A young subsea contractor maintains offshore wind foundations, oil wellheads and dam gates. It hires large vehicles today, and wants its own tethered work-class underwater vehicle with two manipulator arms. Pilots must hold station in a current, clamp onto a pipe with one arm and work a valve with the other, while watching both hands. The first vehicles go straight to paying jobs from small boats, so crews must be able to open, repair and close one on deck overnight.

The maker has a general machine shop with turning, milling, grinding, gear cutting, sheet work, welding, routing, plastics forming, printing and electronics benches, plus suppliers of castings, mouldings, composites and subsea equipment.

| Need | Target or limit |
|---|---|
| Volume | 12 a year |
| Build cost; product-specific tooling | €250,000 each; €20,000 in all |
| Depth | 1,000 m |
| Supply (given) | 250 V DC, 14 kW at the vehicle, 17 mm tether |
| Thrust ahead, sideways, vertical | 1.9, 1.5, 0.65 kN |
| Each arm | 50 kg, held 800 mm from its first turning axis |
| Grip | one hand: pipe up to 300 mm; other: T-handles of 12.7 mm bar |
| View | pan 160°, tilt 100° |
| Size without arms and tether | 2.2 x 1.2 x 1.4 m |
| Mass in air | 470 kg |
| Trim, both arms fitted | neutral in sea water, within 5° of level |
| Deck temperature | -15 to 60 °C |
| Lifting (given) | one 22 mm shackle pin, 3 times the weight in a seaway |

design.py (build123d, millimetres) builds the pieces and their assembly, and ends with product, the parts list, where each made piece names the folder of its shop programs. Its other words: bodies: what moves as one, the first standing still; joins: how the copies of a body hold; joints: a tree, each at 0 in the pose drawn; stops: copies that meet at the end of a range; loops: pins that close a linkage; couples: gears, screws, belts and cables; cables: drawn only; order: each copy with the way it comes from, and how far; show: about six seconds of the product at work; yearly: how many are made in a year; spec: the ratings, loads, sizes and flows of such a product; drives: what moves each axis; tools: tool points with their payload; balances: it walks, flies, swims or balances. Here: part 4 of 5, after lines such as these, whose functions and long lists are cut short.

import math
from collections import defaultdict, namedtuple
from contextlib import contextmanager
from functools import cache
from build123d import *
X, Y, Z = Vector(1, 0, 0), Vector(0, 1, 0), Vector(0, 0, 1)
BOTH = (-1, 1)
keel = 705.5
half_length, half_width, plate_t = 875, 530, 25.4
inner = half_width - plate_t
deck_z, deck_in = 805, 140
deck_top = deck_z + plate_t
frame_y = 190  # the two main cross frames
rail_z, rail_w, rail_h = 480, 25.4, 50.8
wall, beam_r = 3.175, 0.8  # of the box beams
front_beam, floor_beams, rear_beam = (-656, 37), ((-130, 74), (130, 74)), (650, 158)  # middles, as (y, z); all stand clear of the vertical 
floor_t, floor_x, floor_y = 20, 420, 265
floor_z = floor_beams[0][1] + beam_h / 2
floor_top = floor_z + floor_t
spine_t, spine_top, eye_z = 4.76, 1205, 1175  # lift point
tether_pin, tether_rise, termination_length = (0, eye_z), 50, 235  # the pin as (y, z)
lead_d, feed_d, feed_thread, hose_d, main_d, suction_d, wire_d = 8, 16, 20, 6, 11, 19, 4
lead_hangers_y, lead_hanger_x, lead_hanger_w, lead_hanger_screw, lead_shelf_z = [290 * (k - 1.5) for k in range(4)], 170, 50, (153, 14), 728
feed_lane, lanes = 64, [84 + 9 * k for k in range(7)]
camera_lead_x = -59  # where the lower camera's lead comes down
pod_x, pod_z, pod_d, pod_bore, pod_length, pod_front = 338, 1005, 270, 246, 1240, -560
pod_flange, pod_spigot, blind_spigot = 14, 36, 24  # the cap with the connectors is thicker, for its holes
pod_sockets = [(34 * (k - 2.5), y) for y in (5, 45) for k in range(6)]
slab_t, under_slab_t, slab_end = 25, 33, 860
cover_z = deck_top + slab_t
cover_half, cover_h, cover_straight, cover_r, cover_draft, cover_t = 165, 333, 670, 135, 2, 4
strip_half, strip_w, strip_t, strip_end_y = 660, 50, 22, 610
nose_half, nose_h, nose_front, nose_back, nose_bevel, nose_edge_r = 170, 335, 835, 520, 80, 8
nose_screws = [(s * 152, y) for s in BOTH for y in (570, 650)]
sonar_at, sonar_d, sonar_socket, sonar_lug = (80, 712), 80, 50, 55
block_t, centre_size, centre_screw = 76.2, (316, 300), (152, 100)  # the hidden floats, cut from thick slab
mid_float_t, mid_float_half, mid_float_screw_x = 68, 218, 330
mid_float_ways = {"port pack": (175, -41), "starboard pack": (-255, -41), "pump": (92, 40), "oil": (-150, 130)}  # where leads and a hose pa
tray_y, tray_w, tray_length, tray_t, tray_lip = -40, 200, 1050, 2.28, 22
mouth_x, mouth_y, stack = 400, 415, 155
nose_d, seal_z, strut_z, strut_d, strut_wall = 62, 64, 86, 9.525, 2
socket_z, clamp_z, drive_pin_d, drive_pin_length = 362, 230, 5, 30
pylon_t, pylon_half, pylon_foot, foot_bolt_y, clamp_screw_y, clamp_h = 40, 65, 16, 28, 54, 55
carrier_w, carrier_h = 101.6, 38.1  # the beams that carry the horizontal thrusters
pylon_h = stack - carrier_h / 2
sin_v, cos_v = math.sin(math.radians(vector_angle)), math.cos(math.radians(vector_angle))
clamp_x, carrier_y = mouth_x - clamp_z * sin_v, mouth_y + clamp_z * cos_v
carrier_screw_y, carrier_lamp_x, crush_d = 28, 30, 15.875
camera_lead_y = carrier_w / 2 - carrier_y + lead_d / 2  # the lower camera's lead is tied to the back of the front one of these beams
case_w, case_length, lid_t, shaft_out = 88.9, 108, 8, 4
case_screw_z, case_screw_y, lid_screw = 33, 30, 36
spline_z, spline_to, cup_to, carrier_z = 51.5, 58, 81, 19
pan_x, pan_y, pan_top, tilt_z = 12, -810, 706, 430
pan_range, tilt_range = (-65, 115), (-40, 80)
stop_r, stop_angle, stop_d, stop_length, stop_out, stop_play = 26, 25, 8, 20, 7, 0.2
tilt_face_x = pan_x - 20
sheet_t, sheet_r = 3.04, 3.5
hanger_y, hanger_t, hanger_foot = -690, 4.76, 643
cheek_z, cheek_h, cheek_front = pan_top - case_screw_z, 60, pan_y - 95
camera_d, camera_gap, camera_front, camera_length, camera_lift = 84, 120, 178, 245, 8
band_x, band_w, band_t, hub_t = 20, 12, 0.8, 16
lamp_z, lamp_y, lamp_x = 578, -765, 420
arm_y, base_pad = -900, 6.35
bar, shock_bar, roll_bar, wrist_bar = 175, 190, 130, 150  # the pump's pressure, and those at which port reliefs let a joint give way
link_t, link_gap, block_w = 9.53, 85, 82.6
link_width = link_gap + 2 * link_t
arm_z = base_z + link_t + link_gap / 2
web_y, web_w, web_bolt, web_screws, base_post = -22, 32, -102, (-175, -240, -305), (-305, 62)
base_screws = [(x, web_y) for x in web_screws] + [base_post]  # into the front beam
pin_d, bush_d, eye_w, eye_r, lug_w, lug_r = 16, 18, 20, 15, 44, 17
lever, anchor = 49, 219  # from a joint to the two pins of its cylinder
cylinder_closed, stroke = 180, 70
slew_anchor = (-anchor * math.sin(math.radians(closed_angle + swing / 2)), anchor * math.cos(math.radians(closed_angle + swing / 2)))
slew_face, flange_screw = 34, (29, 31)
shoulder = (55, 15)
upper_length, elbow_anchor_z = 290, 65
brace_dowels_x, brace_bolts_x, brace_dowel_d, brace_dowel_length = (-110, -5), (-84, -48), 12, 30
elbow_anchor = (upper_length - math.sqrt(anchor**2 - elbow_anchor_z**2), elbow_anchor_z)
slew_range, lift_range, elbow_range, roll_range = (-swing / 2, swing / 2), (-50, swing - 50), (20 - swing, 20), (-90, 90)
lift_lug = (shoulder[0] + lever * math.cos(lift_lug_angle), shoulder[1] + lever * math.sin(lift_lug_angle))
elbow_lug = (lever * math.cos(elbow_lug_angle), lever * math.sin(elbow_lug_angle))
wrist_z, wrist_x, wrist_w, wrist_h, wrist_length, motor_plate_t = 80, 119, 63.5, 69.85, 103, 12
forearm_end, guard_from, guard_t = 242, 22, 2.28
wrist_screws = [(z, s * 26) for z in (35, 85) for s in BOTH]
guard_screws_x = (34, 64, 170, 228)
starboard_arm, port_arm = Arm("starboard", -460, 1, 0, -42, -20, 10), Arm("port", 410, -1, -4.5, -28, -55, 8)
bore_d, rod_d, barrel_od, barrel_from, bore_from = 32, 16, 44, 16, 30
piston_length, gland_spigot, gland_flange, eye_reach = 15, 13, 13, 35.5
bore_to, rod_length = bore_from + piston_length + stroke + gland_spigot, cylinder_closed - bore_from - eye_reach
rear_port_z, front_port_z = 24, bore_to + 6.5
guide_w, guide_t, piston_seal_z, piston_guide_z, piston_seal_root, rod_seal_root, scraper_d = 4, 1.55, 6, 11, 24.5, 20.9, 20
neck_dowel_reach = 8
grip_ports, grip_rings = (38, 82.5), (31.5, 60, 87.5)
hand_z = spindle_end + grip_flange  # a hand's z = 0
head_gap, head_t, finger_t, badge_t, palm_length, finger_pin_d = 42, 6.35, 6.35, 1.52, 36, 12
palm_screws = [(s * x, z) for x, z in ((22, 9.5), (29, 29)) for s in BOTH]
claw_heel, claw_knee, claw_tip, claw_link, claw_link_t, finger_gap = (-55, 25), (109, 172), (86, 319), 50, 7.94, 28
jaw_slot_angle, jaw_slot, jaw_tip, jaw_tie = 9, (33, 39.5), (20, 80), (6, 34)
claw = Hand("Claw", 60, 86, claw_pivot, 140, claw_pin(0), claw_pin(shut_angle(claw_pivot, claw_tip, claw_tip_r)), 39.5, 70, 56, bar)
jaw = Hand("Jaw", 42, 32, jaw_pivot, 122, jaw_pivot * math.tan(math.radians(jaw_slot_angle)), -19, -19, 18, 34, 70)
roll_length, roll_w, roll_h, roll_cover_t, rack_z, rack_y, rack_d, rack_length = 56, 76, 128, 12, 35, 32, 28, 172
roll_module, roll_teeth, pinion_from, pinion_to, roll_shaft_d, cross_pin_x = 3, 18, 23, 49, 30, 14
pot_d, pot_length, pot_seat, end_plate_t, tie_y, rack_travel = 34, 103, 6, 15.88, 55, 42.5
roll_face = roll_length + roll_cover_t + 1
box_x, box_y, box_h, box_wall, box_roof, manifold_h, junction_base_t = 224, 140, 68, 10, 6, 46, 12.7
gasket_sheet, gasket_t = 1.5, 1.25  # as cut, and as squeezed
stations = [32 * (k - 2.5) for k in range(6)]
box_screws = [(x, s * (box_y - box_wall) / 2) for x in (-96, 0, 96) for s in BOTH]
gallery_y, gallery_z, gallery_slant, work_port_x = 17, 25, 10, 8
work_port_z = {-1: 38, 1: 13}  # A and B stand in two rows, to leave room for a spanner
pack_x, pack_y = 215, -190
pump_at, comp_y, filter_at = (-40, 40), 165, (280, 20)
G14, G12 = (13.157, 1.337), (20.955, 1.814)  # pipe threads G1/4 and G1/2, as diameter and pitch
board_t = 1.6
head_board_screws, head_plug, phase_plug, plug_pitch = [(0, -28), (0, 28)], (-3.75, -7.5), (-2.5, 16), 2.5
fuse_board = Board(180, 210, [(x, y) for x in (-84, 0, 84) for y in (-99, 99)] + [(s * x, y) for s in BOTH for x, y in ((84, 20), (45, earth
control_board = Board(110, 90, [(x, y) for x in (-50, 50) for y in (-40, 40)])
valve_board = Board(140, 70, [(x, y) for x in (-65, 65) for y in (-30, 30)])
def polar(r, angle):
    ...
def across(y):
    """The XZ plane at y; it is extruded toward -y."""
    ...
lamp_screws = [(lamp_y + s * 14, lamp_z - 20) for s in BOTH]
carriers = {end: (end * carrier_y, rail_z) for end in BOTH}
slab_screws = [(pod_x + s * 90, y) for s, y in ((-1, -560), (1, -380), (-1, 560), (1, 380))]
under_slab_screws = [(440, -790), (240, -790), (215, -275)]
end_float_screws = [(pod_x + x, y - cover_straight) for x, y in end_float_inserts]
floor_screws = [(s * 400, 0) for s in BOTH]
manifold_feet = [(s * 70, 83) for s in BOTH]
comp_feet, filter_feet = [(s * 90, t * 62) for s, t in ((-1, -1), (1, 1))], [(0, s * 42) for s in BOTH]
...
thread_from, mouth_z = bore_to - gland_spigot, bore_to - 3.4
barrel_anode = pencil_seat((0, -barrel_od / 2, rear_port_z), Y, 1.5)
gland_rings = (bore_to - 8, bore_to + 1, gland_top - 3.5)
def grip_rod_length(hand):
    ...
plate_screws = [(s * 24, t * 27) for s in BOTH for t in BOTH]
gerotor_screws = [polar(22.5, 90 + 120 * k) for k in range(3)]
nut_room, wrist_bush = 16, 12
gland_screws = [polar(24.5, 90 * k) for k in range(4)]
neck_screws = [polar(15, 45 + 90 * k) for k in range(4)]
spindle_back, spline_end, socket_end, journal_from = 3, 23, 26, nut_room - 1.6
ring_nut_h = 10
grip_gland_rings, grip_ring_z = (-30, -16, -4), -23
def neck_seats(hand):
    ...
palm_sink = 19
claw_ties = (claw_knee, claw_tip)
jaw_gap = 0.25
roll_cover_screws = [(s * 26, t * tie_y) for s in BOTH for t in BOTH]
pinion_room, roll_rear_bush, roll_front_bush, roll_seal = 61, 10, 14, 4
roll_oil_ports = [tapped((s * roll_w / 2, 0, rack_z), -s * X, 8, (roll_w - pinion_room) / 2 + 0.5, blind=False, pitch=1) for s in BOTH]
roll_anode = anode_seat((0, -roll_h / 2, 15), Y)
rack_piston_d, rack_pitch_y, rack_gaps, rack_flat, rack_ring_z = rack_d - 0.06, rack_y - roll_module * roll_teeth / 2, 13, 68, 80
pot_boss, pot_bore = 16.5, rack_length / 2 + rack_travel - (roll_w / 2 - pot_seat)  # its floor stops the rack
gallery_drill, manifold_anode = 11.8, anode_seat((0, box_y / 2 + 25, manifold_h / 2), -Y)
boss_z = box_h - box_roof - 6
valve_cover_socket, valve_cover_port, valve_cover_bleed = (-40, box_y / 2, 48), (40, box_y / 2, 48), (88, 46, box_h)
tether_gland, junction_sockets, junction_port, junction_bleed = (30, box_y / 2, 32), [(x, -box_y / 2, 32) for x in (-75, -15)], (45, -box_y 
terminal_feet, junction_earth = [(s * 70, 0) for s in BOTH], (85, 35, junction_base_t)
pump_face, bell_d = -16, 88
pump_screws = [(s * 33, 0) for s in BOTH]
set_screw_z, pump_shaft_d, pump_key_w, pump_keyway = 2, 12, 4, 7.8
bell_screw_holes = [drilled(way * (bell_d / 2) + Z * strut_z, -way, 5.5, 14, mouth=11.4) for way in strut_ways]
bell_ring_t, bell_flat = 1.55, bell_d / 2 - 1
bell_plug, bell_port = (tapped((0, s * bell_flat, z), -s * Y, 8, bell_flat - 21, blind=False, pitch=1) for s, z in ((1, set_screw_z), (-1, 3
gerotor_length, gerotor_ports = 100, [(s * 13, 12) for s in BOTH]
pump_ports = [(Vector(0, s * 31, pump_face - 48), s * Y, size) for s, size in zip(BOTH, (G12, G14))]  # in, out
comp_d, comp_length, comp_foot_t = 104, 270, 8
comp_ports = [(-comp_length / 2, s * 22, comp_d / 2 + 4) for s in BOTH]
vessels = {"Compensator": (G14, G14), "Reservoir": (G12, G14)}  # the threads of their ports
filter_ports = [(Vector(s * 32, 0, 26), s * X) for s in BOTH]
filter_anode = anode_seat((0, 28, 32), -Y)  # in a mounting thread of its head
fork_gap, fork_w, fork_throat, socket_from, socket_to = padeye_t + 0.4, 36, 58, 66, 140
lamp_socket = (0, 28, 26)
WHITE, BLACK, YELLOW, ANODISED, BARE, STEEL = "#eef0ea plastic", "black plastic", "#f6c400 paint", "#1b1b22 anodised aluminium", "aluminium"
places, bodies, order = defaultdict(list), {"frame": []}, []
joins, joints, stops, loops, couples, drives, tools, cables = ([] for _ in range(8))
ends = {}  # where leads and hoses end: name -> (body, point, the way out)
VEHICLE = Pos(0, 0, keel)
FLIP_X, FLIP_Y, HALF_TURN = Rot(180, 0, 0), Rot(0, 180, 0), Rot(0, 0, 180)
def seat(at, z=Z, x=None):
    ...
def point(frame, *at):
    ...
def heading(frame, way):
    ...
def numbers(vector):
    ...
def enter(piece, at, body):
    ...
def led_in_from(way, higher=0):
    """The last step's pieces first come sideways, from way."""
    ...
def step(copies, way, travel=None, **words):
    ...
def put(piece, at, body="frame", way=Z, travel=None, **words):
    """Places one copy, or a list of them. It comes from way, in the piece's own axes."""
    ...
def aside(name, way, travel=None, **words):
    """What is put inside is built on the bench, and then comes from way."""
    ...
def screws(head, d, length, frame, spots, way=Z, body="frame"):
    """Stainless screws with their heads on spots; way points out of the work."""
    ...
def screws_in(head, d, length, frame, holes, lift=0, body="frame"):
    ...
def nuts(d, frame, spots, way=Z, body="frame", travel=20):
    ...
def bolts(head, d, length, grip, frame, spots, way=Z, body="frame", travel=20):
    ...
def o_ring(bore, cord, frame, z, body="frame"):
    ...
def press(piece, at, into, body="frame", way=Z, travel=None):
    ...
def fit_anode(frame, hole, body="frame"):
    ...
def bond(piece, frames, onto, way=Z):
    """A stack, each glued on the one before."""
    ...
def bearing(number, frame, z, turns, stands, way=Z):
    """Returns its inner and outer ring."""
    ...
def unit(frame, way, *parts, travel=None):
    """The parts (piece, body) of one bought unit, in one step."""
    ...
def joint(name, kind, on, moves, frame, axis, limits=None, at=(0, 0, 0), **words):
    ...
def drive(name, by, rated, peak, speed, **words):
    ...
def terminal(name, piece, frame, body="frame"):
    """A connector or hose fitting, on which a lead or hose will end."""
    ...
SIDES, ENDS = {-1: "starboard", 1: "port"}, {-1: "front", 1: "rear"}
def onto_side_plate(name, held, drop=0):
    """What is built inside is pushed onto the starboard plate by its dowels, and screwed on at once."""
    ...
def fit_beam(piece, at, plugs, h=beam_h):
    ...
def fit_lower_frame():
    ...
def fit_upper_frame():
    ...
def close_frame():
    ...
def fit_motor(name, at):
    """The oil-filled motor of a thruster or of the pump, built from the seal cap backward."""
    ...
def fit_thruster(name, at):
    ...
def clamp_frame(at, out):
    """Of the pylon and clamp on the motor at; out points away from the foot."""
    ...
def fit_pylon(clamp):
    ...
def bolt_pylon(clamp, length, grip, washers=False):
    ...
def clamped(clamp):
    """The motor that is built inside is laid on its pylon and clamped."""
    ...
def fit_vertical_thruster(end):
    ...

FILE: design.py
def fit_thruster_beam(end):
    """Four vectored thrusters, in stacked pairs, and a lamp."""
    fit_beam("Thruster beam", VEHICLE * Pos(0, end * carrier_y, rail_z) * Rot(0, 0, 180 * (end < 0)), ["Thruster beam plug"] * 2, carrier_h)
    if end < 0:  # tied here, the lead's loop stays short of the propellers
        strap = put("Camera lead tie", VEHICLE * seat((camera_lead_x, camera_lead_y - lead_d / 2, rail_z), Y, X), in_place="tied")
        joins.append([strap, f"Thruster beam-{len(places['Thruster beam'])}", "tie"])
    at = VEHICLE * Pos(-end * carrier_lamp_x, end * carrier_y, rail_z + carrier_h / 2) * Rot(0, 0, 180 * (end > 0))
    with aside("lamp", Z):
        fit_lamp(f"{ENDS[end]} lamp", at)
    screws("cap", 6, 16, at, [(s * 18, 0, -wall) for s in BOTH], -Z)
    for side in BOTH:
        axis, socket = Vector(-side * sin_v, end * cos_v, 0), Vector(-side * cos_v, -end * sin_v, 0)
        pair = {word: VEHICLE * seat((side * mouth_x, end * mouth_y, rail_z + level * stack), axis, socket) for word, level in (("upper", 1), ("lower", -1))}
        clamps = [clamp_frame(at, out) for at, out in zip(pair.values(), (Z, -Z))]
        fit_pylon(clamps[1])
        put("Crush tube", [clamps[0] * seat((-pylon_h - carrier_h, s * foot_bolt_y, pylon_t / 2), X) for s in BOTH])
        fit_pylon(clamps[0])
        bolt_pylon(clamps[0], 80, 2 * pylon_foot + carrier_h)
        for (word, at), clamp in zip(pair.items(), clamps):
            with clamped(clamp):
                fit_thruster(f"{SIDES[side]} {ENDS[end]} {word}", at)


HOSE_ENDS = {G14: "Main fitting", G12: "Suction fitting"}


def fit_pump(at):
    fit_motor("pump", at)
    with aside("pump", heading(at, -Z)):
        unit(at, Z, ("Gear pump", "frame"), ("Pump shaft", "pump"))
        o_ring(22, 2, at, pump_face + bell_ring_t / 2)
        put("Pump bell", at)
        o_ring(48, 2, at, seal_z - bell_ring_t / 2)
        screws("cap", 6, 25, at, [(x, y, pump_face - 12) for x, y in pump_screws], -Z)
        put("Coupling", at, "pump")
        put("Set screw", at * seat((0, pump_shaft_d / 2 + 10, set_screw_z), Y), "pump", travel=40)
        put("Fill plug", at * seat(bell_plug.at, -bell_plug.way), travel=10)
        terminal("bell oil", "Twin fitting", at * seat(bell_port.at, -bell_port.way, Z))
        for name, (spot, way, size) in zip(("pump in", "pump out"), pump_ports):
            terminal(name, HOSE_ENDS[size], at * seat(spot, way))
    screws_in("countersunk", 5, 25, at, bell_screw_holes, -0.12)


def fit_oil_box(cover, at, then):
    """Gasket, cover and screws on the face at."""
    put("Box gasket", at)
    top = at * Pos(0, 0, gasket_t)
    with aside("cover", heading(at, Z)):
        put(cover, top)
        then(top)
    screws("cap", 5, 80, top, [(x, y, box_h) for x, y in box_screws])


packs = {side: VEHICLE * Pos(side * pack_x, pack_y, floor_top) for side in BOTH}
functions = {-1: ("roll", "lift", "elbow", "wrist", "grip", "slew"), 1: (None, "slew", "grip", "wrist", "elbow", "lift")}
junction = VEHICLE * seat((-spine_t, 0, junction_z), -X, -Y)
termination = VEHICLE * seat((0, *tether_pin), Y.rotate(Axis.X, tether_rise), X)


def fit_valve_pack(side):
    pack, name = packs[side], SIDES[side]
    put("Manifold", pack)
    fit_anode(pack, manifold_anode)
    for x, function in zip(stations, functions[side]):
        put({"roll": "Roll valve", "wrist": "Wrist valve", "grip": "Grip valve" if side < 0 else "Valve"}.get(function, "Valve"), pack * Pos(x, 0, manifold_h))

    def fittings(top):
        put("Valve board", top * Pos(0, 0, boss_z) * FLIP_X)
        screws("cap", 3, 8, top, [(x, y, boss_z - board_t) for x, y in valve_board.screws], -Z)
        terminal(f"{name} pack", "Connector", top * seat(valve_cover_socket, Y))
        put("Fill plug", top * Pos(*valve_cover_bleed), travel=10)
        terminal(f"{name} pack oil", "Fitting" if side > 0 else "Twin fitting", top * seat(valve_cover_port, Y, Z))

    fit_oil_box("Valve cover", pack * Pos(0, 0, manifold_h), fittings)
    for x, function in zip(stations, functions[side]):
        for s, line in zip(BOTH, "AB"):
            spot = pack * seat((x + s * work_port_x, -box_y / 2, work_port_z[s]), -Y, Z)
            if function:
                terminal(f"{name} {function} valve {line}", "Twin fitting" if function == "roll" else "Fitting", spot)
            else:
                put("Fill plug", spot, travel=10)
    for s in BOTH:
        for t, line in zip(BOTH, "PT"):
            spot = pack * seat((s * box_x / 2, t * gallery_y, gallery_z), s * X)
            terminal(f"{name} {line} {SIDES[s]} end", "Relief valve" if (side, s, line) == (-1, -1, "P") else "Main fitting", spot)


def fit_hydraulics():
    floor = VEHICLE * Pos(0, 0, floor_top)
    with aside("hydraulics", Z, 300):
        put("Floor", VEHICLE * Pos(0, 0, floor_z))
        at = floor * seat((pump_at[0] - clamp_z, pump_at[1], pylon_h), X, Z)
        clamp = clamp_frame(at, Z)
        fit_pylon(clamp)
        bolt_pylon(clamp, 50, pylon_foot + floor_t, washers=True)
        for side in BOTH:
            with aside("valve pack", Z):
                fit_valve_pack(side)
            screws("cap", 8, 60, packs[side], [(x, y, manifold_h) for x, y in manifold_feet])
            vessel = floor * Pos(side * comp_x, comp_y, 0) * Rot(0, 0, 180 * (side > 0))
            with aside("compensator", Z):
                piece = "Reservoir" if side > 0 else "Compensator"
                put(piece, vessel)
                for k, (spot, size) in enumerate(zip(comp_ports, vessels[piece])):
                    terminal(f"{piece.lower()} {k + 1}", HOSE_ENDS[size], vessel * seat(spot, -X))
            screws("cap", 8, 25, vessel, [(x, y, comp_foot_t) for x, y in comp_feet])
        with clamped(clamp):
            fit_pump(at)
        body = floor * Pos(*filter_at, 0)
        put("Filter", body)
        screws("cap", 8, 25, body, [(x, y, comp_foot_t) for x, y in filter_feet])
        fit_anode(body, filter_anode)
        for name, (spot, way) in zip(("filter in", "filter out"), filter_ports):
            terminal(name, "Main fitting", body * seat(spot, way))
    bolts("cap", 8, 35, floor_t + wall, floor, [(x, y0 + y, 0) for y0, _ in floor_beams for x, y in floor_screws], travel=60)


def fit_junction_box():
    def fittings(top):
        put("Tether gland", top * seat(tether_gland, Y), travel=14)
        ends["tether"] = ("frame", point(top * seat(tether_gland, Y), 0, 0, -9.5), Z)
        for side, spot in zip(BOTH, junction_sockets[::-1]):
            terminal(f"{SIDES[side]} feed", "Supply connector", top * seat(spot, -Y))
        terminal("junction oil", "Fitting", top * seat(junction_port, -Y))
        put("Fill plug", top * seat(junction_bleed, Y), travel=10)

    with aside("junction box", Z):
        put("Junction base", junction)
        put("Terminal block", junction * Pos(0, 0, junction_base_t))
        screws("cap", 4, 10, junction, [(x, y, junction_base_t + 4) for x, y in terminal_feet])
        screws("cap", 4, 8, junction, [junction_earth])
        fit_oil_box("Junction cover", junction * Pos(0, 0, junction_base_t), fittings)
    screws("cap", 6, 16, VEHICLE, [(spine_t, y, z) for y, z in junction_feet], X)


def fit_padeye():
    put("Eye rib", [VEHICLE * seat((s * spine_t, 0, rib_z), s * X, s * Y) for s in BOTH], travel=20)
    bolts("button", 8, 35, padeye_t, VEHICLE, [(padeye_t / 2, y, z) for y, z in rib_bolts], X)
    unit(termination, Z, ("Tether socket", "frame"), ("Tether boot", "frame"))
    bolts("cap", 12, 55, fork_w, termination, [(-fork_w / 2, 0, 0)], -X)


pods = {side: VEHICLE * seat((side * pod_x, pod_front, pod_z), Y, -X) for side in BOTH}
trays = {side: pods[side] * seat((0, tray_y, pod_spigot), Y, -X) for side in BOTH}
standoff_top = 8 - tray_t
vacuum_socket = 10


def fit_pod(side):
    pod, tray, name = pods[side], trays[side], SIDES[side]
    tube = put("Pod tube", pod)
    for end in BOTH:
        joins.append([put("Pod liner", pod * Pos(0, 0, end * frame_y - pod_front), in_place="wound"), tube, "glue"])
    far = pod * Pos(0, 0, pod_length) * FLIP_Y
    with aside("pod cap", Y):
        put("Pod cap", far)
        for z in pod_rings:
            o_ring(pod_bore - 4, 2.5, far, z)
    with aside("electronics", -Y):
        sheet = put("Tray", tray)
        for x, y in tray_standoffs:
            press("Standoff", tray * Pos(x, y, -tray_t), sheet, way=-Z)
        for piece, board, at in (("Fuse board", fuse_board, fuse_at), ("Control board", control_board, control_at)):
            put(piece, tray * Pos(0, at, standoff_top))
            screws("cap", 3, 8, tray, [(x, at + y, standoff_top + board_t) for x, y in board.screws])
        for piece, at in zip(["Converter", "Lamp dimmer", "Multiplexer"] + ["Compass"] * (side < 0), unit_at):
            put(piece, tray * Pos(0, at, 0))
            bolts("button", 5, 12, 3 + tray_t, tray, [(x, at + y, 3) for x, y in unit_feet])
        put("Tray ring", pod * Pos(0, 0, pod_spigot + tray_length))
        screws("cap", 6, 16, pod, [(x, y, pod_spigot + tray_length - tray_t) for x, y in tray_screws], -Z)
        put("Connector cap", pod, way=-Z)
        screws("cap", 6, 12, pod, [(x, y, pod_spigot + tray_t) for x, y in tray_screws])
        screws("cap", 4, 8, pod, [pod_earth])
        for z in pod_rings:
            o_ring(pod_bore - 4, 2.5, pod, z)
        for k, (x, y) in enumerate(pod_sockets):  # numbered from inboard, the lower row first
            socket = pod * seat((-side * x, y, -pod_flange), -Z)
            if k == vacuum_socket:
                put("Vacuum plug", socket, travel=14)
            else:
                terminal(f"{name} pod {k + 1}", "Connector", socket)
        terminal(f"{name} pod feed", "Supply connector", pod * seat((*feed_socket, -pod_flange), -Z))
        put("Depth sensor" if side < 0 else "Vacuum plug", pod * seat((*test_port, -pod_flange), -Z), travel=14)
    for cap in (pod, far):
        screws("cap", 5, 25, cap, [(x, y, -pod_flange) for x, y in cap_screws], -Z)
        fit_anode(cap, pod_anode)


def fit_pods():
    for side in BOTH:
        for end in BOTH:
            turn = {(1, -1): Pos(), (-1, 1): HALF_TURN, (1, 1): Pos(0, 0, slab_t) * FLIP_X, (-1, -1): Pos(0, 0, slab_t) * FLIP_Y}[side, end]
            put("Deck float", VEHICLE * Pos(0, 0, deck_top) * turn, way=-side * end * Z)
        spots = [Vector(side * x, y, cover_z) for x, y in slab_screws]
        put("Foam washer", [VEHICLE * Pos(at) for at in spots])
        screws("button", 8, 50, VEHICLE, [at + Z * 2 for at in spots])
        trim = put("Trim float", VEHICLE * seat((side * (inner - 1 - trim_size[2] / 2) - trim_size[2] / 2, -440, cover_z), X, Y), way=Y)
        under = f"Deck float-{len(places['Deck float']) - 1}"
        joins.append([trim, under, "glue"])
        with aside("pod", Z):
            fit_pod(side)
        for end in BOTH:
            clamp = VEHICLE * Pos(side * pod_x, 0, pod_z) * across(end * frame_y + plate_t / 2).location
            joins.append([put("Pod clamp", clamp, way=Y), f"Pod liner-{len(places['Pod liner']) - (end < 0)}", "clamp"])
            screws_in("cap", 6, 80, clamp, pod_clamp_holes[:2])
        stack = [VEHICLE * Pos(side * pod_x, -cover_straight, cover_z + k * block_t) * FLIP_Y for k in (1, 2, 3)]
        with aside("end floats", Z):
            lowest = put("End float", stack[0])
            for hole in end_float_holes:
                joins.append([put("Foam insert", stack[0] * seat(hole.at, hole.way), way=-Z), lowest, "glue"])
            bond("End float", stack[1:], lowest, -Z)
        spots = [Vector(side * x, y, deck_z - under_slab_t) for x, y in end_float_screws]
        put("Foam washer", [VEHICLE * seat(at, -Z) for at in spots], travel=20)
        screws("cap", 8, 100, VEHICLE, [at - Z * 2 for at in spots], -Z)


def fit_under_floats():
    for side in BOTH:
        put("Under float", VEHICLE * Pos(0, 0, deck_z - under_slab_t) * (Pos(0, 0, under_slab_t) * FLIP_Y if side < 0 else Pos()), way=-side * Z, travel=40)
        spots = [Vector(side * x, y, deck_z - under_slab_t) for x, y in under_slab_screws]
        put("Foam washer", [VEHICLE * seat(at, -Z) for at in spots], travel=20)
        screws("button", 8, 55, VEHICLE, [at - Z * 2 for at in spots], -Z)
    slabs = [VEHICLE * Pos(0, 0, rail_z - rail_h / 2 - k * mid_float_t) for k in (1, 2)]
    with aside("mid floats", -Z):
        upper = put("Mid float", slabs[0])
        bond("Mid float", slabs[1:], upper, -Z)
        bond("Rail float", [slabs[0] * Pos(0, 0, mid_float_t)], upper)
    put("Foam washer", [slabs[1] * seat(at, -Z) for at in mid_float_screws], travel=20)
    screws("cap", 8, 150, slabs[1], [(x, y, -2) for x, y in mid_float_screws], -Z)


sonar = VEHICLE * Pos(sonar_at[0], -sonar_at[1], deck_top + nose_h - sonar_socket)


def fit_centre_floats():
    with aside("hanger", -Y):
        put("Head hanger", VEHICLE * Pos(0, hanger_y, deck_z))
        put("Pan cheek", [VEHICLE * seat((pan_x + s * cheek_x, hanger_y, cheek_z), -s * Z, -Y) for s in BOTH], way=X)
        bolts("button", 6, 16, sheet_t + hanger_t, VEHICLE, [(x, hanger_y - sheet_t, z) for x, z in cheek_bolts], -Y)
    at = VEHICLE * Pos(0, 0, deck_top) * HALF_TURN
    with aside("nose", Z, 400):
        block = put("Nose float", at)
        for hole in nose_float_holes[:6]:
            joins.append([put("Foam insert", at * seat(hole.at, hole.way), way=-Z), block, "glue"])
        for k in range(4):
            joins.append([put("Tunnel float", at * Pos(0, 0, k * block_t), way=-Y), block, "glue"])
        with aside("sonar", Z):
            put("Sonar", sonar)
            terminal("sonar", "Connector", sonar * FLIP_X)
        screws("button", 8, 20, sonar, [(s * sonar_lug, 0, sonar_socket + 3) for s in BOTH])
    screws("button", 8, 50, VEHICLE, [(x, -y, deck_z - hanger_t) for x, y in nose_screws], -Z)
    for side in BOTH:
        at = VEHICLE * seat((side * nose_half, 0, deck_top), -side * X, -side * Y)
        with aside("centre float", Z, 400):
            block = put("Centre float", at)
            for hole in centre_float_holes:
                joins.append([put("Foam insert", at * seat(hole.at, hole.way), way=-Z), block, "glue"])
            bond("Centre float", [at * Pos(0, 0, block_t)] * (side > 0), block)  # the junction box takes this room to starboard
        screws("button", 8, 45, VEHICLE, [(side * centre_screw[0], s * centre_screw[1], deck_z) for s in BOTH], -Z)


def fit_covers():
    for side in BOTH:
        cover = VEHICLE * Pos(side * pod_x, 0, cover_z) * Rot(0, 0, 180 * (side < 0))
        with aside("pod cover", Z):
            shell = put("Pod cover", cover)
            for y in [-frame_y - 18 - (k + 0.5) * block_t for k in range(5)] + [(k - 1.5) * block_t for k in range(4)]:
                joins.append([put("Arch float", cover * across(side * y + block_t / 2).location, way=-Y, travel=350), shell, "glue"])
            put("Rub strip", cover * Pos(0, 0, cover_h))
            bolts("button", 8, 30, strip_t - 8 + cover_t, cover, [(0, s * strip_end_y, cover_h + strip_t - 8) for s in BOTH])
        screws("button", 8, 35, cover, [(0, s * frame_y, cover_h + strip_t - 8) for s in BOTH])


modules = {"pan": VEHICLE * seat((pan_x, pan_y, pan_top), -Z, X), "tilt": VEHICLE * seat((tilt_face_x + case_length, pan_y, tilt_z), -X, Y)}


def fit_module(name, on, limits):
    """One of the two like modules of the camera head."""
    at, rotor = modules[name], f"{name} rotor"
    case = put("Head case", at, on)
    with aside("output", heading(at, -Z)):  # a tube over the shaft's flange presses the pair home by the outer rings
        shaft = put("Output shaft", at, name)
        for z in (output_bearing_z, output_bearing_z + 7):
            inner_ring, outer_ring = bearing(6805, at, z, name, on)
            joins.extend([[inner_ring, shaft, "press"], [outer_ring, case, "press"]])
        put("Output snap ring", at * Pos(0, 0, output_ring_z), name, in_place="opened")
    put("Case snap ring", at * Pos(0, 0, output_bearing_z - case_ring.t), on, in_place="opened")
    cup = put("Flexspline", at, name, -Z)
    screws("cap", 4, 12, at, [(x, y, cup_to - 4) for x, y in output_screws], -Z, name)
    press("Head seal", at * Pos(0, 0, case_length - 6), case, on)
    press("Stop pin", at * Pos(*polar(stop_r, -stop_angle), case_length + stop_out - stop_length), case, on)
    fit_anode(at, case_anode, on)
    put("Circular spline", at, on, -Z)
    with aside("servo", heading(at, -Z)):
        carrier = put("Motor carrier", at, on)
        rings = [bearing(688, at, z, rotor, on, -Z) for z in (44, 39)]
        stator = put("Head stator", at, on, -Z)
        joins.append([stator, carrier, "glue"])
        with aside("rotor", heading(at, -Z)):
            spindle = put("Rotor shaft", at, rotor)
            magnets = press("Head rotor", at, spindle, rotor)
            joins.append([put("Encoder magnet", at * Pos(0, 0, 21.5), rotor, -Z), spindle, "glue"])
        generator = put("Wave generator", at, rotor)
        joins.append([generator, spindle, "glue"])  # retaining compound; the flat takes the torque
        joins.extend(pair for inner_ring, outer_ring in rings for pair in ([inner_ring, spindle, "press"], [outer_ring, carrier, "press"]))
    screws("cap", 3, 40, at, [(x, y, carrier_z + 6.5) for x, y in spline_screws], -Z, on)
    put("Head board", at * Pos(0, 0, carrier_z) * FLIP_Y, on)
    screws("cap", 3, 8, at, [(x, y, carrier_z - board_t) for x, y in head_board_screws], -Z, on)
    o_ring(74, 2, at, 0.75, on)
    put("Head lid", at, on, -Z)
    screws("cap", 4, 16, at, [(x, y, -lid_t) for x, y in lid_screws], -Z, on)
    terminal(name, "Connector", at * seat((0, 0, -lid_t), -Z), on)
    put("Head compensator", at * seat((*lid_plug, -lid_t), -Z), on, travel=10)
    joint(name, "hinge", on, name, at, -Z, limits, (0, 0, case_length))
    joint(rotor, "hinge", on, rotor, at, -Z, at=(0, 0, 44))
    couples.append({"follows": rotor, "drive": name, "ratio": -100, "between": [generator, cup], "unit": True})
    drive(name, [stator, magnets], 15, 35, 24)


camera_plate = VEHICLE * seat((tilt_face_x - shaft_out, pan_y, tilt_z), -X, -Y)


def fit_head():
    axis = VEHICLE * Pos(pan_x, pan_y, 0)
    with aside("camera head", -Y):
        with aside("module", Z):
            fit_module("pan", "frame", pan_range)
        put("Pan hub", axis * Pos(0, 0, hub_top), "pan", -Z)
        screws("cap", 4, 20, axis, [(x, y, hub_top - hub_t) for x, y in output_screws], -Z, "pan")
        for s in BOTH:
            put("Tilt arm", axis * across(s * case_w / 2 + sheet_t * (s > 0)).location, "pan", -s * Z)
            screws("button", 6, 12, axis, [(x, s * cheek_x, z) for x, z in tilt_arm_screws[:2]], s * Y, "pan")
        with aside("module", -Z):
            fit_module("tilt", "pan", tilt_range)
        for s in BOTH:
            screws("button", 6, 12, axis, [(x, s * cheek_x, z) for x, z in tilt_arm_screws[2:]], s * Y, "pan")
        with aside("cameras", -X):
            put("Camera plate", camera_plate, "tilt")
            for s, name in zip(BOTH, ("lower camera", "upper camera")):
                cradle = camera_plate * seat((band_x, s * camera_gap / 2, sheet_t), X, Y)
                camera = cradle * Pos(0, camera_lift + camera_d / 2, camera_front - band_x)
                with aside("camera", -X):
                    housing = unit(camera, Z, ("Camera", "tilt"), ("Camera bezel", "tilt"), ("Camera port", "tilt"))[0]
                    put("Camera cradle", cradle, "tilt", -Y)
                    joins.append([put("Band clamp", cradle, "tilt", in_place="opened"), housing, "clamp"])
                    terminal(name, "Connector", camera * seat((0, 0, -camera_length), -Z), "tilt")
            screws("button", 5, 10, camera_plate, [(x, y, 0) for x, y in cradle_screws], -Z, "tilt")
        screws("button", 4, 12, camera_plate, [(x, y, sheet_t) for x, y in output_screws], Z, "tilt")
    for s in BOTH:
        screws("button", 6, 12, VEHICLE, [(pan_x + s * cheek_x, pan_y + t * case_screw_y, cheek_z) for t in BOTH], s * X)
    stops.extend({"joint": "pan", "at": at, "between": ["Pan hub-1", "Stop pin-1"]} for at in pan_range)
    stops.extend({"joint": "tilt", "at": at, "between": ["Camera plate-1", "Stop pin-2"]} for at in tilt_range)
    tools.append({"on": "Camera plate-1", "at": numbers(point(camera_plate, band_x, 0, sheet_t + camera_lift + camera_d / 2)), "payload_kg": 2})


def fit_lamp(name, at):
    unit(at, Z, ("Lamp", "frame"), ("Lamp glass", "frame"))
    guard = at * Pos(0, 0, lamp_h) * across(guard_w / 2).location
    put("Lamp guard", guard, way=Y)
    screws_in("cap", 3, 16, guard, lamp_guard_holes)
    terminal(name, "Connector", at * seat(lamp_socket, Y))


def fit_side_lamps():
    for side in BOTH:
        at = VEHICLE * Pos(side * lamp_x, lamp_y, lamp_z)
        with aside("lamp", -Y):
            fit_lamp(f"{SIDES[side]} lamp", at)
            bracket = VEHICLE * Pos(side * inner, lamp_y, lamp_z) * Rot(0, 0, 180 * (side > 0))
            put("Lamp bracket", bracket, way=-Z)
            fit_anode(bracket, lamp_anode)
            screws("cap", 6, 16, at, [(s * 18, 0, -sheet_t) for s in BOTH], -Z)
        bolts("button", 6, 40, plate_t + sheet_t, VEHICLE, [(side * half_width, y, z) for y, z in lamp_screws], side * X)
        led_in_from(-300 * Y)


Ram, cylinders = namedtuple("Ram", "barrel gland piston seal"), {}


def thrust(d, pressure, rod=0):
    """Of a piston, in N."""
    return round(math.pi / 4 * (d**2 - rod**2) * pressure / 10 - 50, -2)


def ram_drive(name, by, rated, peak, speed):
    drive(name, by, rated, peak, speed, brake=True)


def fit_piston(piece, at, body):
    """Returns it and its seal."""
    shaft = put(piece, at, body)
    put("Piston guide", at * Pos(0, 0, piston_guide_z), body, in_place="opened")
    return shaft, put("Piston seal", at * Pos(0, 0, piston_seal_z), body, in_place="opened")


def fit_gland(piece, at, grooves, body):
    gland = put(piece, at, body)
    for name, z in zip(("Rod seal", "Rod guide", "Scraper"), grooves):
        put(name, at * Pos(0, 0, z), body, in_place="opened")
    return gland


def fit_cylinder(name, rear, front, axis, ports, on, link):
    """Builds a cylinder between two pins, whose rear one is on the body on."""
    length, along = (front - rear).length, (front - rear).normalized()
    side = axis.cross(along)
    at = seat(rear, along, side if side.dot(ports) > 0 else -side)
    piston = at * Pos(0, 0, length - eye_reach - rod_length)
    tube, rod = f"{name} barrel", f"{name} rod"
    barrel = put("Cylinder barrel", at, tube)
    press("Anchor bush", at * seat((0, -eye_w / 2, 0), Y), barrel, tube, -Z)
    fit_anode(at, barrel_anode[1], tube)
    with aside("piston", along):
        shaft, seal = fit_piston("Piston rod", piston, rod)
        with aside("gland", along):
            gland = fit_gland("Cylinder gland", at, gland_rings, tube)
            o_ring(33.5, 2.5, at, (mouth_z + bore_to) / 2, tube)
        eye = put("Rod eye", at * Pos(0, 0, length), rod)
        press("Eye bush", at * seat((0, -eye_w / 2, length), Y), eye, rod)
    for s, line, z in zip(BOTH, "AB", (rear_port_z, front_port_z)):
        terminal(f"{name} {line}", "Elbow fitting", at * seat((barrel_od / 2 - 1, 0, z), X, -s * Y if "lift" in name else -Z), tube)
    joint(tube, "hinge", on, tube, at, Y, (-15, 15))
    joint(rod, "slide", tube, rod, at, Z, (cylinder_closed - length, cylinder_closed + stroke - length))
    loops.append({"between": [rod, link], "at": numbers(front), "axis": numbers(axis)})
    ram_drive(rod, [barrel, shaft], thrust(bore_d, bar, 0 if "lift" in name else rod_d), thrust(bore_d, bar), 17)  # the shoulder is raised by pushing, the elbow by pulling
    cylinders[name] = Ram(barrel, gland, shaft, seal)


def fit_pin(piece, frame, at, way, body):
    """A pivot pin through the point at, with its head toward way."""
    size = pins[piece]
    shoulder_at = Vector(at) - way * size.grip / 2
    put(piece, frame * seat(shoulder_at + way * size.grip, way), body)
    put(size.washer, frame * seat(shoulder_at, -way), body, travel=20)
    nuts(size.thread, frame, [shoulder_at - way * WASHERS[size.washer][2]], -way, body)


def fit_bushes(frame, at, way, block, body):
    for s in BOTH:
        press("Pivot bush", frame * seat(Vector(at) + way * s * block_w / 2, way * s), block, body)

def fit_roll_actuator(name, at, on, moves):
    housing = put("Roll housing", at, on)
    press("Roll rear bush", at * Pos(0, 0, pinion_from - 0.3 - roll_rear_bush), housing, on)
    racks = []
    for k, turn in enumerate((Pos(), HALF_TURN)):
        rack, body = at * turn * seat((0, rack_y, rack_z), X, Z), f"{name} rack {k + 1}"
        racks.append(put("Rack piston", rack, body))  # it passes the pinion's window bare, and takes its seals on the ends that stand out
        seals = [put("Rack seal", rack * Pos(0, 0, s * rack_ring_z), body, in_place="opened") for s in BOTH]
        joint(body, "slide", on, body, rack, -Z, (-rack_travel, rack_travel))
    pinion = put("Roll pinion", at * Rot(0, 0, 90), moves)
    for k, rack in enumerate(racks):
        couples.append({"follows": f"{name} rack {k + 1}", "drive": name, "ratio": round(math.radians(roll_module * roll_teeth / 2), 5), "between": [rack, pinion]})
    o_ring(66, 2, at, roll_length - 0.75, on)
    with aside("roll cover", heading(at, Z)):
        cover = put("Roll cover", at * Pos(0, 0, roll_length), on)
        press("Roll front bush", at * Pos(0, 0, roll_length + roll_cover_t - roll_seal - roll_front_bush - 0.3), cover, on)
        press("Roll seal", at * Pos(0, 0, roll_length + roll_cover_t - roll_seal), cover, on)
    screws("cap", 6, 16, at, [(x, y, roll_face - 6) for x, y in roll_cover_screws], Z, on)
    for piece, port in zip(("Fill plug", "Head compensator"), roll_oil_ports):
        put(piece, at * seat(port.at, -port.way), on, travel=10)
    fit_anode(at, roll_anode, on)
    for s in BOTH:
        end = at * seat((s * (roll_w / 2 - pot_seat), 0, rack_z), s * X, -s * Z)
        pots = []
        for t in BOTH:
            with aside("roll pot", heading(end, Z)):
                pots.append(put("Roll pot", end * Pos(0, t * rack_y, 0), on))
                o_ring(31.5, 1.5, end * Pos(0, t * rack_y, 0), pot_seat / 2, on)
        put("Roll end plate", end * Pos(0, 0, pot_length), on)
        screws("cap", 8, 130, end, [(0, t * tie_y, pot_length + end_plate_t) for t in BOTH], Z, on)
        for t in BOTH:  # diagonally opposite pots share a line
            terminal(f"{name} {'A' if s * t > 0 else 'B'} {SIDES[s]}", "Elbow fitting", end * seat((0, t * rack_y, pot_length + pot_boss), Z, s * X), on)
    for k, (pot, rack) in enumerate(zip(pots[::-1], racks)):
        ram_drive(f"{name} rack {k + 1}", [pot, rack], thrust(rack_d, 0.9 * roll_bar), thrust(rack_d, roll_bar), 9.5)
    return seals[0], pots[0]


def fit_wrist(name, wrist, rolled, hand, forearm):
    """The block with its motor, spindle and grip cylinder."""
    turning, rod, at = f"{name} hand", f"{name} grip rod", rolled * Pos(0, 0, hand_z)
    block = put("Wrist block", wrist, forearm)
    press("Wrist bush", wrist * Pos(0, 0, wrist_length), block, forearm)
    press("Wrist bush", wrist * Pos(0, 0, nut_room) * FLIP_X, block, forearm)
    with aside("spindle", heading(wrist, Z)):
        spindle = put("Spindle", rolled, turning)
        for z in grip_rings:
            put("Swivel seal", wrist * Pos(0, 0, z), turning, in_place="opened")
        piston = at * Pos(0, 0, hand.pivot_z + hand.pin - hand.reach - grip_rod_length(hand))
        with aside("piston", heading(wrist, Z)):
            shaft, _ = fit_piston(f"{hand.name} rod", piston, rod)
        with aside("gland", heading(wrist, Z)):
            fit_gland("Grip gland", at, grip_gland_rings, turning)
            o_ring(bore_d - 4, 2.5, at, grip_ring_z, turning)
        screws("cap", 5, 14, at, [(x, y, -5.5) for x, y in gland_screws], Z, turning)
    put("Ring nut", wrist * Pos(0, 0, journal_from - ring_nut_h), turning, -Z)
    face = wrist * Pos(0, 0, -motor_plate_t)
    with aside("wrist motor", heading(wrist, -Z)):
        motor = [enter("Gerotor motor", face, forearm), enter("Gerotor shaft", rolled * Pos(0, 0, -motor_plate_t), turning)]
        step(motor, heading(face, Z))
        put("Motor plate", wrist, forearm)
        screws("countersunk", 6, 20, wrist, [(x, y, -0.2) for x, y in gerotor_screws], Z, forearm)
        for line, (x, y) in zip("AB", gerotor_ports):
            terminal(f"{name} wrist {line}", "Elbow fitting", face * seat((x, y, -gerotor_length), -Z, Y), forearm)
    screws("cap", 5, 20, face, [(x, y, 0) for x, y in plate_screws], -Z, forearm)
    for line, z, lean in zip("AB", grip_ports, (0, 0.45)):
        terminal(f"{name} grip {line}", "Elbow fitting", wrist * seat((0, -wrist_h / 2, z), -Y, X * lean - Z), forearm)
    joint(f"{name} wrist", "hinge", forearm, turning, wrist, Z)
    joint(f"{name} grip", "slide", turning, rod, at, Z, (hand.closed - hand.pin, hand.opened - hand.pin))
    drive(f"{name} wrist", motor, 50, 64, 120)
    ram_drive(f"{name} grip", [spindle, shaft], thrust(bore_d, hand.bar, rod_d), thrust(bore_d, hand.bar), 15)


def fit_hand(name, at, hand):
    turning, rod, palm = f"{name} hand", f"{name} grip rod", at * Pos(0, 0, hand.neck)
    with aside("neck", heading(at, Z)):
        tube = put(f"{hand.name} neck", at, turning)
        for hole in neck_seats(hand):
            press("Neck dowel", at * seat(hole.at + hole.way * neck_dowel_reach, -hole.way), tube, turning, travel=20)
    block = put("Palm", palm, turning)
    screws("cap", 5, {"Claw": 110, "Jaw": 55}[hand.name], palm, [(x, y, palm_length - palm_sink) for x, y in neck_screws], Z, turning)
    pin = at * Pos(0, 0, hand.pivot_z + hand.pin)
    fork = put(f"{hand.name} clevis", pin, rod)
    for side, turn in zip(("left", "right"), (Pos(), HALF_TURN)):
        finger, pivot = f"{name} {side} finger", at * turn * seat((hand.pivot_x, 0, hand.pivot_z), -Y, X)
        if hand is claw:
            link = f"{name} {side} link"
            heel = point(pivot, *claw_heel, 0)
            with aside("finger", heading(at, Z)):
                first = put("Claw finger", pivot * Pos(0, 0, -finger_gap / 2 - finger_t), finger)
                put("Finger tie", [pivot * Pos(x, y, -finger_gap / 2) for x, y in claw_ties], finger)
                put("Heel pin", pivot * Pos(*claw_heel, 0), finger)
                put("Claw sleeve", pivot * Pos(0, 0, -finger_gap / 2), finger)
                put("Claw link", seat(pin.position + heading(pivot, Z) * 0.1, heading(pivot, Z), heel - pin.position), link)
                put("Claw finger", pivot * Pos(0, 0, finger_gap / 2), finger)
                for s in BOTH:
                    screws("button", 5, 16, pivot, [(x, y, s * (finger_gap / 2 + finger_t)) for x, y in claw_ties], s * Z, finger)
            joint(link, "hinge", rod, link, pin * turn, Y, (-12, 12))
            loops.append({"between": [link, finger], "at": numbers(heel), "axis": numbers(heading(at, Y))})
        else:
            if side == "left":  # two plates, on either side of the other finger
                with aside("finger", heading(at, Z)):
                    plates = [put("Jaw finger", pivot * Pos(0, 0, s * (link_t + jaw_gap) - link_t / 2), finger) for s in BOTH[:1]]
                    dowel = press("Jaw tie", pivot * Pos(*jaw_tie, -14), plates[0], finger)
                    press("Jaw finger", pivot * Pos(0, 0, link_t / 2 + jaw_gap), dowel, finger)
                spacer, lift = "Jaw washer", 1.5 * link_t + jaw_gap + 0.1
            else:
                put("Jaw finger", pivot * Pos(0, 0, -link_t / 2), finger, Y)
                spacer, lift = "Jaw sleeve", link_t / 2 + 0.1
            put(spacer, [pivot * seat((0, 0, s * lift), s * Z) for s in BOTH], turning)
            loops.append({"type": "slot", "between": [finger, rod], "at": numbers(pin.position), "axis": numbers(heading(at, Y)), "along": numbers(heading(pivot, Vector(*polar(1, -jaw_slot_angle))))})
        joint(finger, "hinge", turning, finger, pivot, -Z, (-29, 7) if hand is claw else (-39, 20))
    press(f"{hand.name} pin", pin * seat((0, {"Claw": -13, "Jaw": -20}[hand.name], 0), Y), fork, rod)
    for s in BOTH:
        put(f"{hand.name} head", palm * across(s * head_gap / 2 + head_t * (s > 0)).location, turning, -s * Z)
    put("Badge", palm * across(head_gap / 2 + head_t + badge_t).location, turning, -Z)
    for s in BOTH:
        screws("button", 5, 16, palm, [(x, s * (head_gap / 2 + head_t + badge_t * (s > 0)), z) for x, z in palm_screws], s * Y, turning)
        fit_pin("Finger pin", at, (s * hand.pivot_x, 0, hand.pivot_z), Y, turning)
    tools.append({"on": block, "at": numbers(point(at, 0, 0, hand.pivot_z + 50)), "payload_kg": 50})


def worked_joint(name, on, moves, frame, axis, limits, opens):
    """A hinge that the cylinder of its name works, and its stroke ends."""
    parts = cylinders[name]
    joint(name, "hinge", on, moves, frame, axis, limits, holds_by=[parts.seal, parts.barrel])
    for at, end in zip(limits if opens else limits[::-1], (parts.barrel, parts.gland)):
        stops.append({"joint": name, "at": at, "between": [parts.piston, end]})


links = {}  # the frames of each arm's links


def fit_arm(arm, hand):
    name = arm.name
    turret, upper_arm, forearm = f"{name} turret", f"{name} upper arm", f"{name} forearm"
    yoke_body = f"{name} shoulder" if arm is starboard_arm else turret
    hand_side = Pos() if arm.inboard > 0 else FLIP_X
    base = VEHICLE * Pos(arm.x, arm_y, arm_z) * Rot(0, 0, -90)
    slewed = base * Rot(0, 0, arm.slew)
    yoke = slewed * Pos(slew_face + roll_face * (arm is starboard_arm), 0, 0)
    upper = yoke * Pos(shoulder[0], 0, shoulder[1]) * Rot(0, -arm.lift, 0)
    fore = upper * Pos(upper_length, 0, 0) * Rot(0, -arm.elbow, 0)
    wrist = fore * seat((wrist_x, 0, wrist_z), X, Y)
    links[name] = {"frame": base, turret: slewed, yoke_body: yoke, upper_arm: upper, forearm: fore, "slewed": slewed}
    lateral, up = heading(upper, Y), arm.inboard * Z  # up: in the frames that are turned over for the port arm

    def plate_at(frame, z):
        return frame * Pos(0, 0, z) * (Pos() if arm.inboard > 0 else Pos(0, 0, link_t) * FLIP_X)

    put("Base pad", base * Pos(0, 0, -link_width / 2 - base_pad) * (Pos() if arm.inboard > 0 else Pos(0, 0, base_pad) * FLIP_X), way=up, travel=30)
    with aside("arm", Z, 30):
        shoulder_block = put("Shoulder yoke", yoke, yoke_body)
        fit_bushes(yoke, (shoulder[0], 0, shoulder[1]), Y, shoulder_block, yoke_body)
        fit_anode(yoke, yoke_anode[1], yoke_body)
        face = slewed * seat((slew_face, 0, 0), X, Y)
        if arm is starboard_arm:
            with aside("roll actuator", heading(slewed, -X)):
                rack_seal, roll_pot = fit_roll_actuator(f"{name} roll", face, turret, yoke_body)
            press("Yoke pin", yoke * seat((cross_pin_x, -40, 0), Y), shoulder_block, yoke_body)
        with aside("slew block", heading(slewed, -X)):
            fit_bushes(slewed, (0, 0, 0), Z, put("Slew block", slewed * hand_side, turret), turret)
        screws("cap", 8, 25, face, [(x, y, -flange_t) for x, y in flange_screws], -Z, turret)

        rear, front = point(base * hand_side, *slew_anchor, 0), point(slewed * hand_side, 0, lever, 0)
        with aside("cylinder", (rear - front).normalized()):
            fit_cylinder(f"{name} slew", rear, front, Z, arm.inboard * X, "frame", turret)
        fit_pin("Lug pin", slewed, (0, arm.inboard * lever, 0), -Z, turret)
        put("Long sleeve", [seat(rear + Z * s * (eye_w / 2 + 0.1), s * Z) for s in BOTH])
        put("Base plate", plate_at(base, -link_gap / 2 - link_t), way=-up)
        with aside("base web", Z):
            web = base * hand_side * Pos(0, web_y, 0)
            put("Base web", web)
            fit_anode(web, web_anode)
        put("Base plate", plate_at(base, link_gap / 2), way=up)
        fit_pin("Long pin", base, (0, 0, 0), -Z, "frame")
        fit_pin("Anchor pin", base, (slew_anchor[0], arm.inboard * slew_anchor[1], 0), -Z, "frame")
        bolts("cap", 10, 120, link_width, base, [(web_bolt, arm.inboard * web_y, link_width / 2)])

        rear, front = point(upper, anchor, 0, 0), point(yoke, lift_lug[0], 0, lift_lug[1])
        with aside("cylinder", (rear - front).normalized()):
            fit_cylinder(f"{name} lift", rear, front, lateral, heading(upper, -Z), upper_arm, yoke_body)
        fit_pin("Lug pin", yoke, (lift_lug[0], 0, lift_lug[1]), -Y, yoke_body)
        put("Long sleeve", [upper * seat((anchor, s * (eye_w / 2 + 0.1), 0), s * Y) for s in BOTH], upper_arm)
        with aside("upper plate", -lateral):
            put("Upper plate", upper * across(-link_gap / 2).location, upper_arm)
            fit_anode(upper * across(-link_gap / 2).location, upper_anode, upper_arm)
        put("Long sleeve", upper * seat((elbow_anchor[0], -eye_w / 2 - 0.1, elbow_anchor[1]), -Y), upper_arm, -Z)
        with aside("brace", lateral):
            at = upper * Plane.XZ.location * brace
            block = put("Upper brace", at, upper_arm)
            for hole in brace_seats:
                press("Brace dowel", at * seat(hole.at + hole.way * (brace_dowel_length - link_t), -hole.way), block, upper_arm, travel=25)
        with aside("forearm", lateral):
            rolled = wrist * Rot(0, 0, arm.wrist)
            fit_wrist(name, wrist, rolled, hand, forearm)
            fit_hand(name, rolled * Pos(0, 0, hand_z), hand)
            for s in BOTH:
                plate = put("Forearm plate", fore * across(s * wrist_w / 2 + link_t * (s > 0)).location, forearm, -s * Z)
                press("Pivot bush", fore * seat((0, s * block_w / 2, 0), s * Y), plate, forearm)
                if s < 0:
                    fit_anode(fore * across(-wrist_w / 2).location, forearm_anode, forearm)
                screws("button", 6, 16, fore, [(wrist_x + z, s * (wrist_w / 2 + link_t), wrist_z + y) for z, y in wrist_screws], s * Y, forearm)
            put("Forearm cover", fore * Pos(0, 0, forearm_top), forearm)
            screws("button", 4, 10, fore, [(x, s * (wrist_w + link_t) / 2, forearm_top + guard_t) for x in guard_screws_x for s in BOTH], Z, forearm)
            rear, front = point(upper, elbow_anchor[0], 0, elbow_anchor[1]), point(fore, elbow_lug[0], 0, elbow_lug[1])
            with aside("cylinder", (rear - front).normalized()):
                fit_cylinder(f"{name} elbow", rear, front, lateral, heading(upper, Z), upper_arm, forearm)
            put("Short sleeve", [fore * seat((elbow_lug[0], s * (eye_w / 2 + 0.1), elbow_lug[1]), s * Y, -X) for s in BOTH], forearm, X, 45)
            fit_pin("Elbow lug pin", fore, (elbow_lug[0], 0, elbow_lug[1]), -Y, forearm)
        put("Long sleeve", upper * seat((elbow_anchor[0], eye_w / 2 + 0.1, elbow_anchor[1]), Y), upper_arm)
        put("Upper plate", upper * across(link_gap / 2 + link_t).location, upper_arm, -Z)
        for piece, spots in upper_pins.items():
            for x, z in spots:
                fit_pin(piece, upper, (x, 0, z), -Y, upper_arm)
        bolts("cap", 10, 120, link_width, upper, [(x, -link_width / 2, z) for x, z in brace_bolts], -Y, upper_arm)
    put("Post", base * Pos(base_post[0], arm.inboard * base_post[1], -link_gap / 2), way=-X)
    for x, y in sorted(base_screws):
        screws("cap", 10, 140, base, [(x, arm.inboard * y, link_width / 2)])
        led_in_from(Vector(0, -400, 30), higher=13 * (x == web_screws[0]))  # over the web's bolt

    worked_joint(f"{name} slew", "frame", turret, base, Z, [v - arm.slew for v in slew_range], arm.inboard < 0)
    if arm is starboard_arm:
        joint(f"{name} roll", "hinge", turret, yoke_body, yoke, X, roll_range, holds_by=[rack_seal, roll_pot])  # by trapped oil
    worked_joint(f"{name} lift", yoke_body, upper_arm, upper, -Y, [v - arm.lift for v in lift_range], True)
    worked_joint(f"{name} elbow", upper_arm, forearm, fore, -Y, [v - arm.elbow for v in elbow_range], False)


fit_lower_frame()
fit_hydraulics()
for end in BOTH:
    with onto_side_plate("thruster beam", [carriers[end]], 400):
        fit_thruster_beam(end)
with onto_side_plate("upper frame", ["cross frames", "decks"], 800):
    fit_upper_frame()
    fit_junction_box()
    for end in BOTH:
        fit_vertical_thruster(end)
    fit_centre_floats()
    fit_padeye()
    fit_under_floats()
close_frame()
fit_side_lamps()
fit_head()
fit_arm(starboard_arm, jaw)
fit_arm(port_arm, claw)
fit_pods()
fit_covers()

# ---------------------------------------------------------------- Cables and hoses
#
# Supply: 250 V DC, 56 A (14 kW) and two fibres come down 150 m of tether from its cage, which is left out; the supply makes up the tether's 30 V of drop.
# The stop button is on the pilot's console, where its contactor cuts the tether and with it every drive. The junction box splits the tether into
# a feed for each pod, of 10 mm2 and 80 A with one fibre, so the tether's 63 A breaker guards the feeds too.
# Rails in each pod, from its fuse board:
#   250 V on three-pole plugs (plus, return, earth; 12 A): five thrusters, and in the starboard pod the pump, 7 A each at rated torque (11 A peak), each fused 12 A;
#   the converter, 2 A, fused 3.15 A; the lamp dimmer, 1.2 A, fused 2 A. The starboard feed so carries 45 A, or 69 A at every peak at once
#   0 to 250 V back from the dimmer, on three-pole plugs: two lamps, each fused 1 A
#   24 V from the converter (21 A), isolated from the 250 V, with a fuse for each lead: valve pack 6.3 A (0.8 A a coil; a 10 A plug); on 3 A plugs the pan or tilt
#   module 3 A, camera 1 A, sonar 1 A, and the control board with multiplexer and compass 2 A. The bus reaches each thruster board through an isolated transceiver
# Every thruster board limits its current and reports it, and the controller shares the tether's 56 A out. The vehicle's 220 kgf ahead and 75 kgf
# down take 4.3 A a thruster; with pump, lamps and electronics that is 55 A.
# Each motor has its driver in its own case: a thruster board, or a head board with the encoder chip. Phases and Hall sensors reach it
# on inner leads; power and RS-485 from the control board on the pod lead of its name. The valve boards switch the solenoids, which
# need no brakes: the valves' checks hold the cylinders. The starboard control board reads the compass, and the depth in steps of 0.05 m.
# The pump gives up to 4.5 L/min. It turns only as fast as the open valves ask, and its torque is limited to that of the working pressure,
# so the relief valve stays shut and the oil cool. Each pod lead holds several cores, and is drawn as one
# Each pod has its own multiplexer on its own fibre, for its control board, its camera and, to port, the sonar. An earth core runs from the tether
# to a stud in the junction box and in each pod's cap, on to the fuse board's earth rail, and from there in every 250 V lead to its motor's stud or its lamp's case.
# The surface cabinet watches the insulation against it.

RUBBER, ORANGE, CORES = "black rubber", "#e2611b plastic", ("#2450a8 plastic", "#b8262b plastic", BLACK)
EARTH, FIBRE = "green and yellow plastic", "#f0c020 plastic"


def spot(frame, *at, body="frame"):
    return body, point(frame, *at)


def aboard(*corners):
    return [spot(VEHICLE, *at) for at in corners]


def lay(d, start, corners, end, finish=RUBBER, ease=60):
    """A cable between two ends (body, point, the way out). It cuts each corner (body, point) in a curve that begins at most ease before it."""
    points = [start[1], *(at for _, at in corners), end[1]]
    edges = [b - a for a, b in zip(points, points[1:])]
    reach = [edge.length / (1 if k in (0, len(corners)) else 2) for k, edge in enumerate(edges)]
    through = [start]
    for k, (body, at) in enumerate(corners):
        back = min(ease, reach[k], reach[k + 1])
        for s, edge in ((-1, edges[k]), (1, edges[k + 1])):
            through.append((body, at + edge.normalized() * s * back, edge.normalized()))
    last = (end[0], end[1], -end[2])
    kept = [stop for before, stop in zip(through, through[1:]) if min((stop[1] - before[1]).length, (stop[1] - end[1]).length) > d]
    cables.append({"d": d, "finish": finish, "through": [[body, numbers(at), numbers(way)] for body, at, way in (start, *kept, last)]})


def clear_of(name, length):
    """A corner straight ahead of a connector or fitting."""
    body, at, way = ends[name]
    return body, at + way * length


def connect(d, first, corners, last, out=(45, 45), **words):
    lay(d, ends[first], [clear_of(first, out[0]), *corners, clear_of(last, out[1])], ends[last], **words)


def wire(frame, *points, d=wire_d, body="frame", finish=CORES[1]):
    """An inner lead through points of one frame"""
    at = [point(frame, p) for p in points]
    lay(d, (body, at[0], (at[1] - at[0]).normalized()), [(body, p) for p in at[1:-1]], (body, at[-1], (at[-2] - at[-1]).normalized()), finish)


def lay_pod_leads(side):
    """Most drop through the deck, about half lie in lanes of their own on the hangers, and each goes on to its socket."""
    name, own = SIDES[side], "front" if side > 0 else "rear"
    level, below = lead_shelf_z + lead_d / 2, lead_shelf_z - 10
    past_beam = [(camera_lead_x, camera_lead_y, rail_z + z) for z in (80, -80)]
    camera_loop = [(camera_lead_x, y, 230) for y in (-470, -620)]  # the slack for pan and tilt

    def lane(k, y):
        return [(side * lanes[k], -565, level), (side * lanes[k], y, level)]

    routes = [
        (f"{own} lamp", [(120, -610, level), (30, -570, level), (30, -489, 700)] if side > 0 else [*lane(0, 500), (-30, 489, 680)]),
        (f"{ENDS[side]} vertical", lane(1, side * vertical_y)),
        (f"{name} pack", lane(2, -60) + [(*mid_float_ways[f"{name} pack"], 600)]),
        (f"{name} front lower", lane(3, -350) + [(side * 120, -505, 325)]),
        (f"{name} rear upper", lane(4, 520) + [(side * 82, 625, level)]),
        (f"{name} rear lower", lane(5, 515) + [(side * 120, 505, 325)]),
        (f"{name} front upper", [(side * 82, -625, below)]),
        ("lower camera", [(190, -660, 706), (-10, -570, 685), *past_beam, *camera_loop]) if side > 0 else ("upper camera", [(-190, -660, 706), (-75, -505, 690), (-90, -600, 620)]),
        ("sonar", [(190, -745, below), (80, -712, below)]) if side > 0 else ("pump", [(-200, -570, below), (-lanes[6], -530, level), (-lanes[6], -60, level), (*mid_float_ways["pump"], 540)]),
        ("tilt", [(345, -790, below), (330, -860, 520), (270, -790, 400)]) if side > 0 else ("pan", [(-290, -830, below), (-110, -830, below), (-80, -820, 793)]),
        (None, []),
        (f"{name} lamp", []),
    ]
    for k, (goal, corners) in enumerate(routes):
        if goal:
            socket = f"{name} pod {k + 1}"
            drop, z = (42, level) if k < 6 else (77, below)
            at = clear_of(socket, drop)[1]
            out = {"upper camera": 31, "lower camera": 70, f"{name} lamp": 32}.get(goal, 45)
            connect(lead_d, socket, aboard(*[(at.X, at.Y, z)] * bool(corners), *corners), goal, (drop, out))
    x, z, at = side * feed_lane, lead_shelf_z + feed_d / 2, clear_of(f"{name} pod feed", 58)[1]
    connect(feed_d, f"{name} pod feed", aboard((at.X, at.Y, 700), (side * 190, -620, 700), (x, -550, z), (x, -75, z)), f"{name} feed", (58, ends[f"{name} feed"][1].Z - keel - z))


def socket_branches(side):
    """The fuse board's plug for each socket of a pod, in the order of the leads outside."""
    return ["lamp 1", "motor 1", "valve pack", "motor 2", "motor 3", "motor 4", "motor 5", "camera", "sonar" if side > 0 else "motor 6", "camera head", None, "lamp 2"]
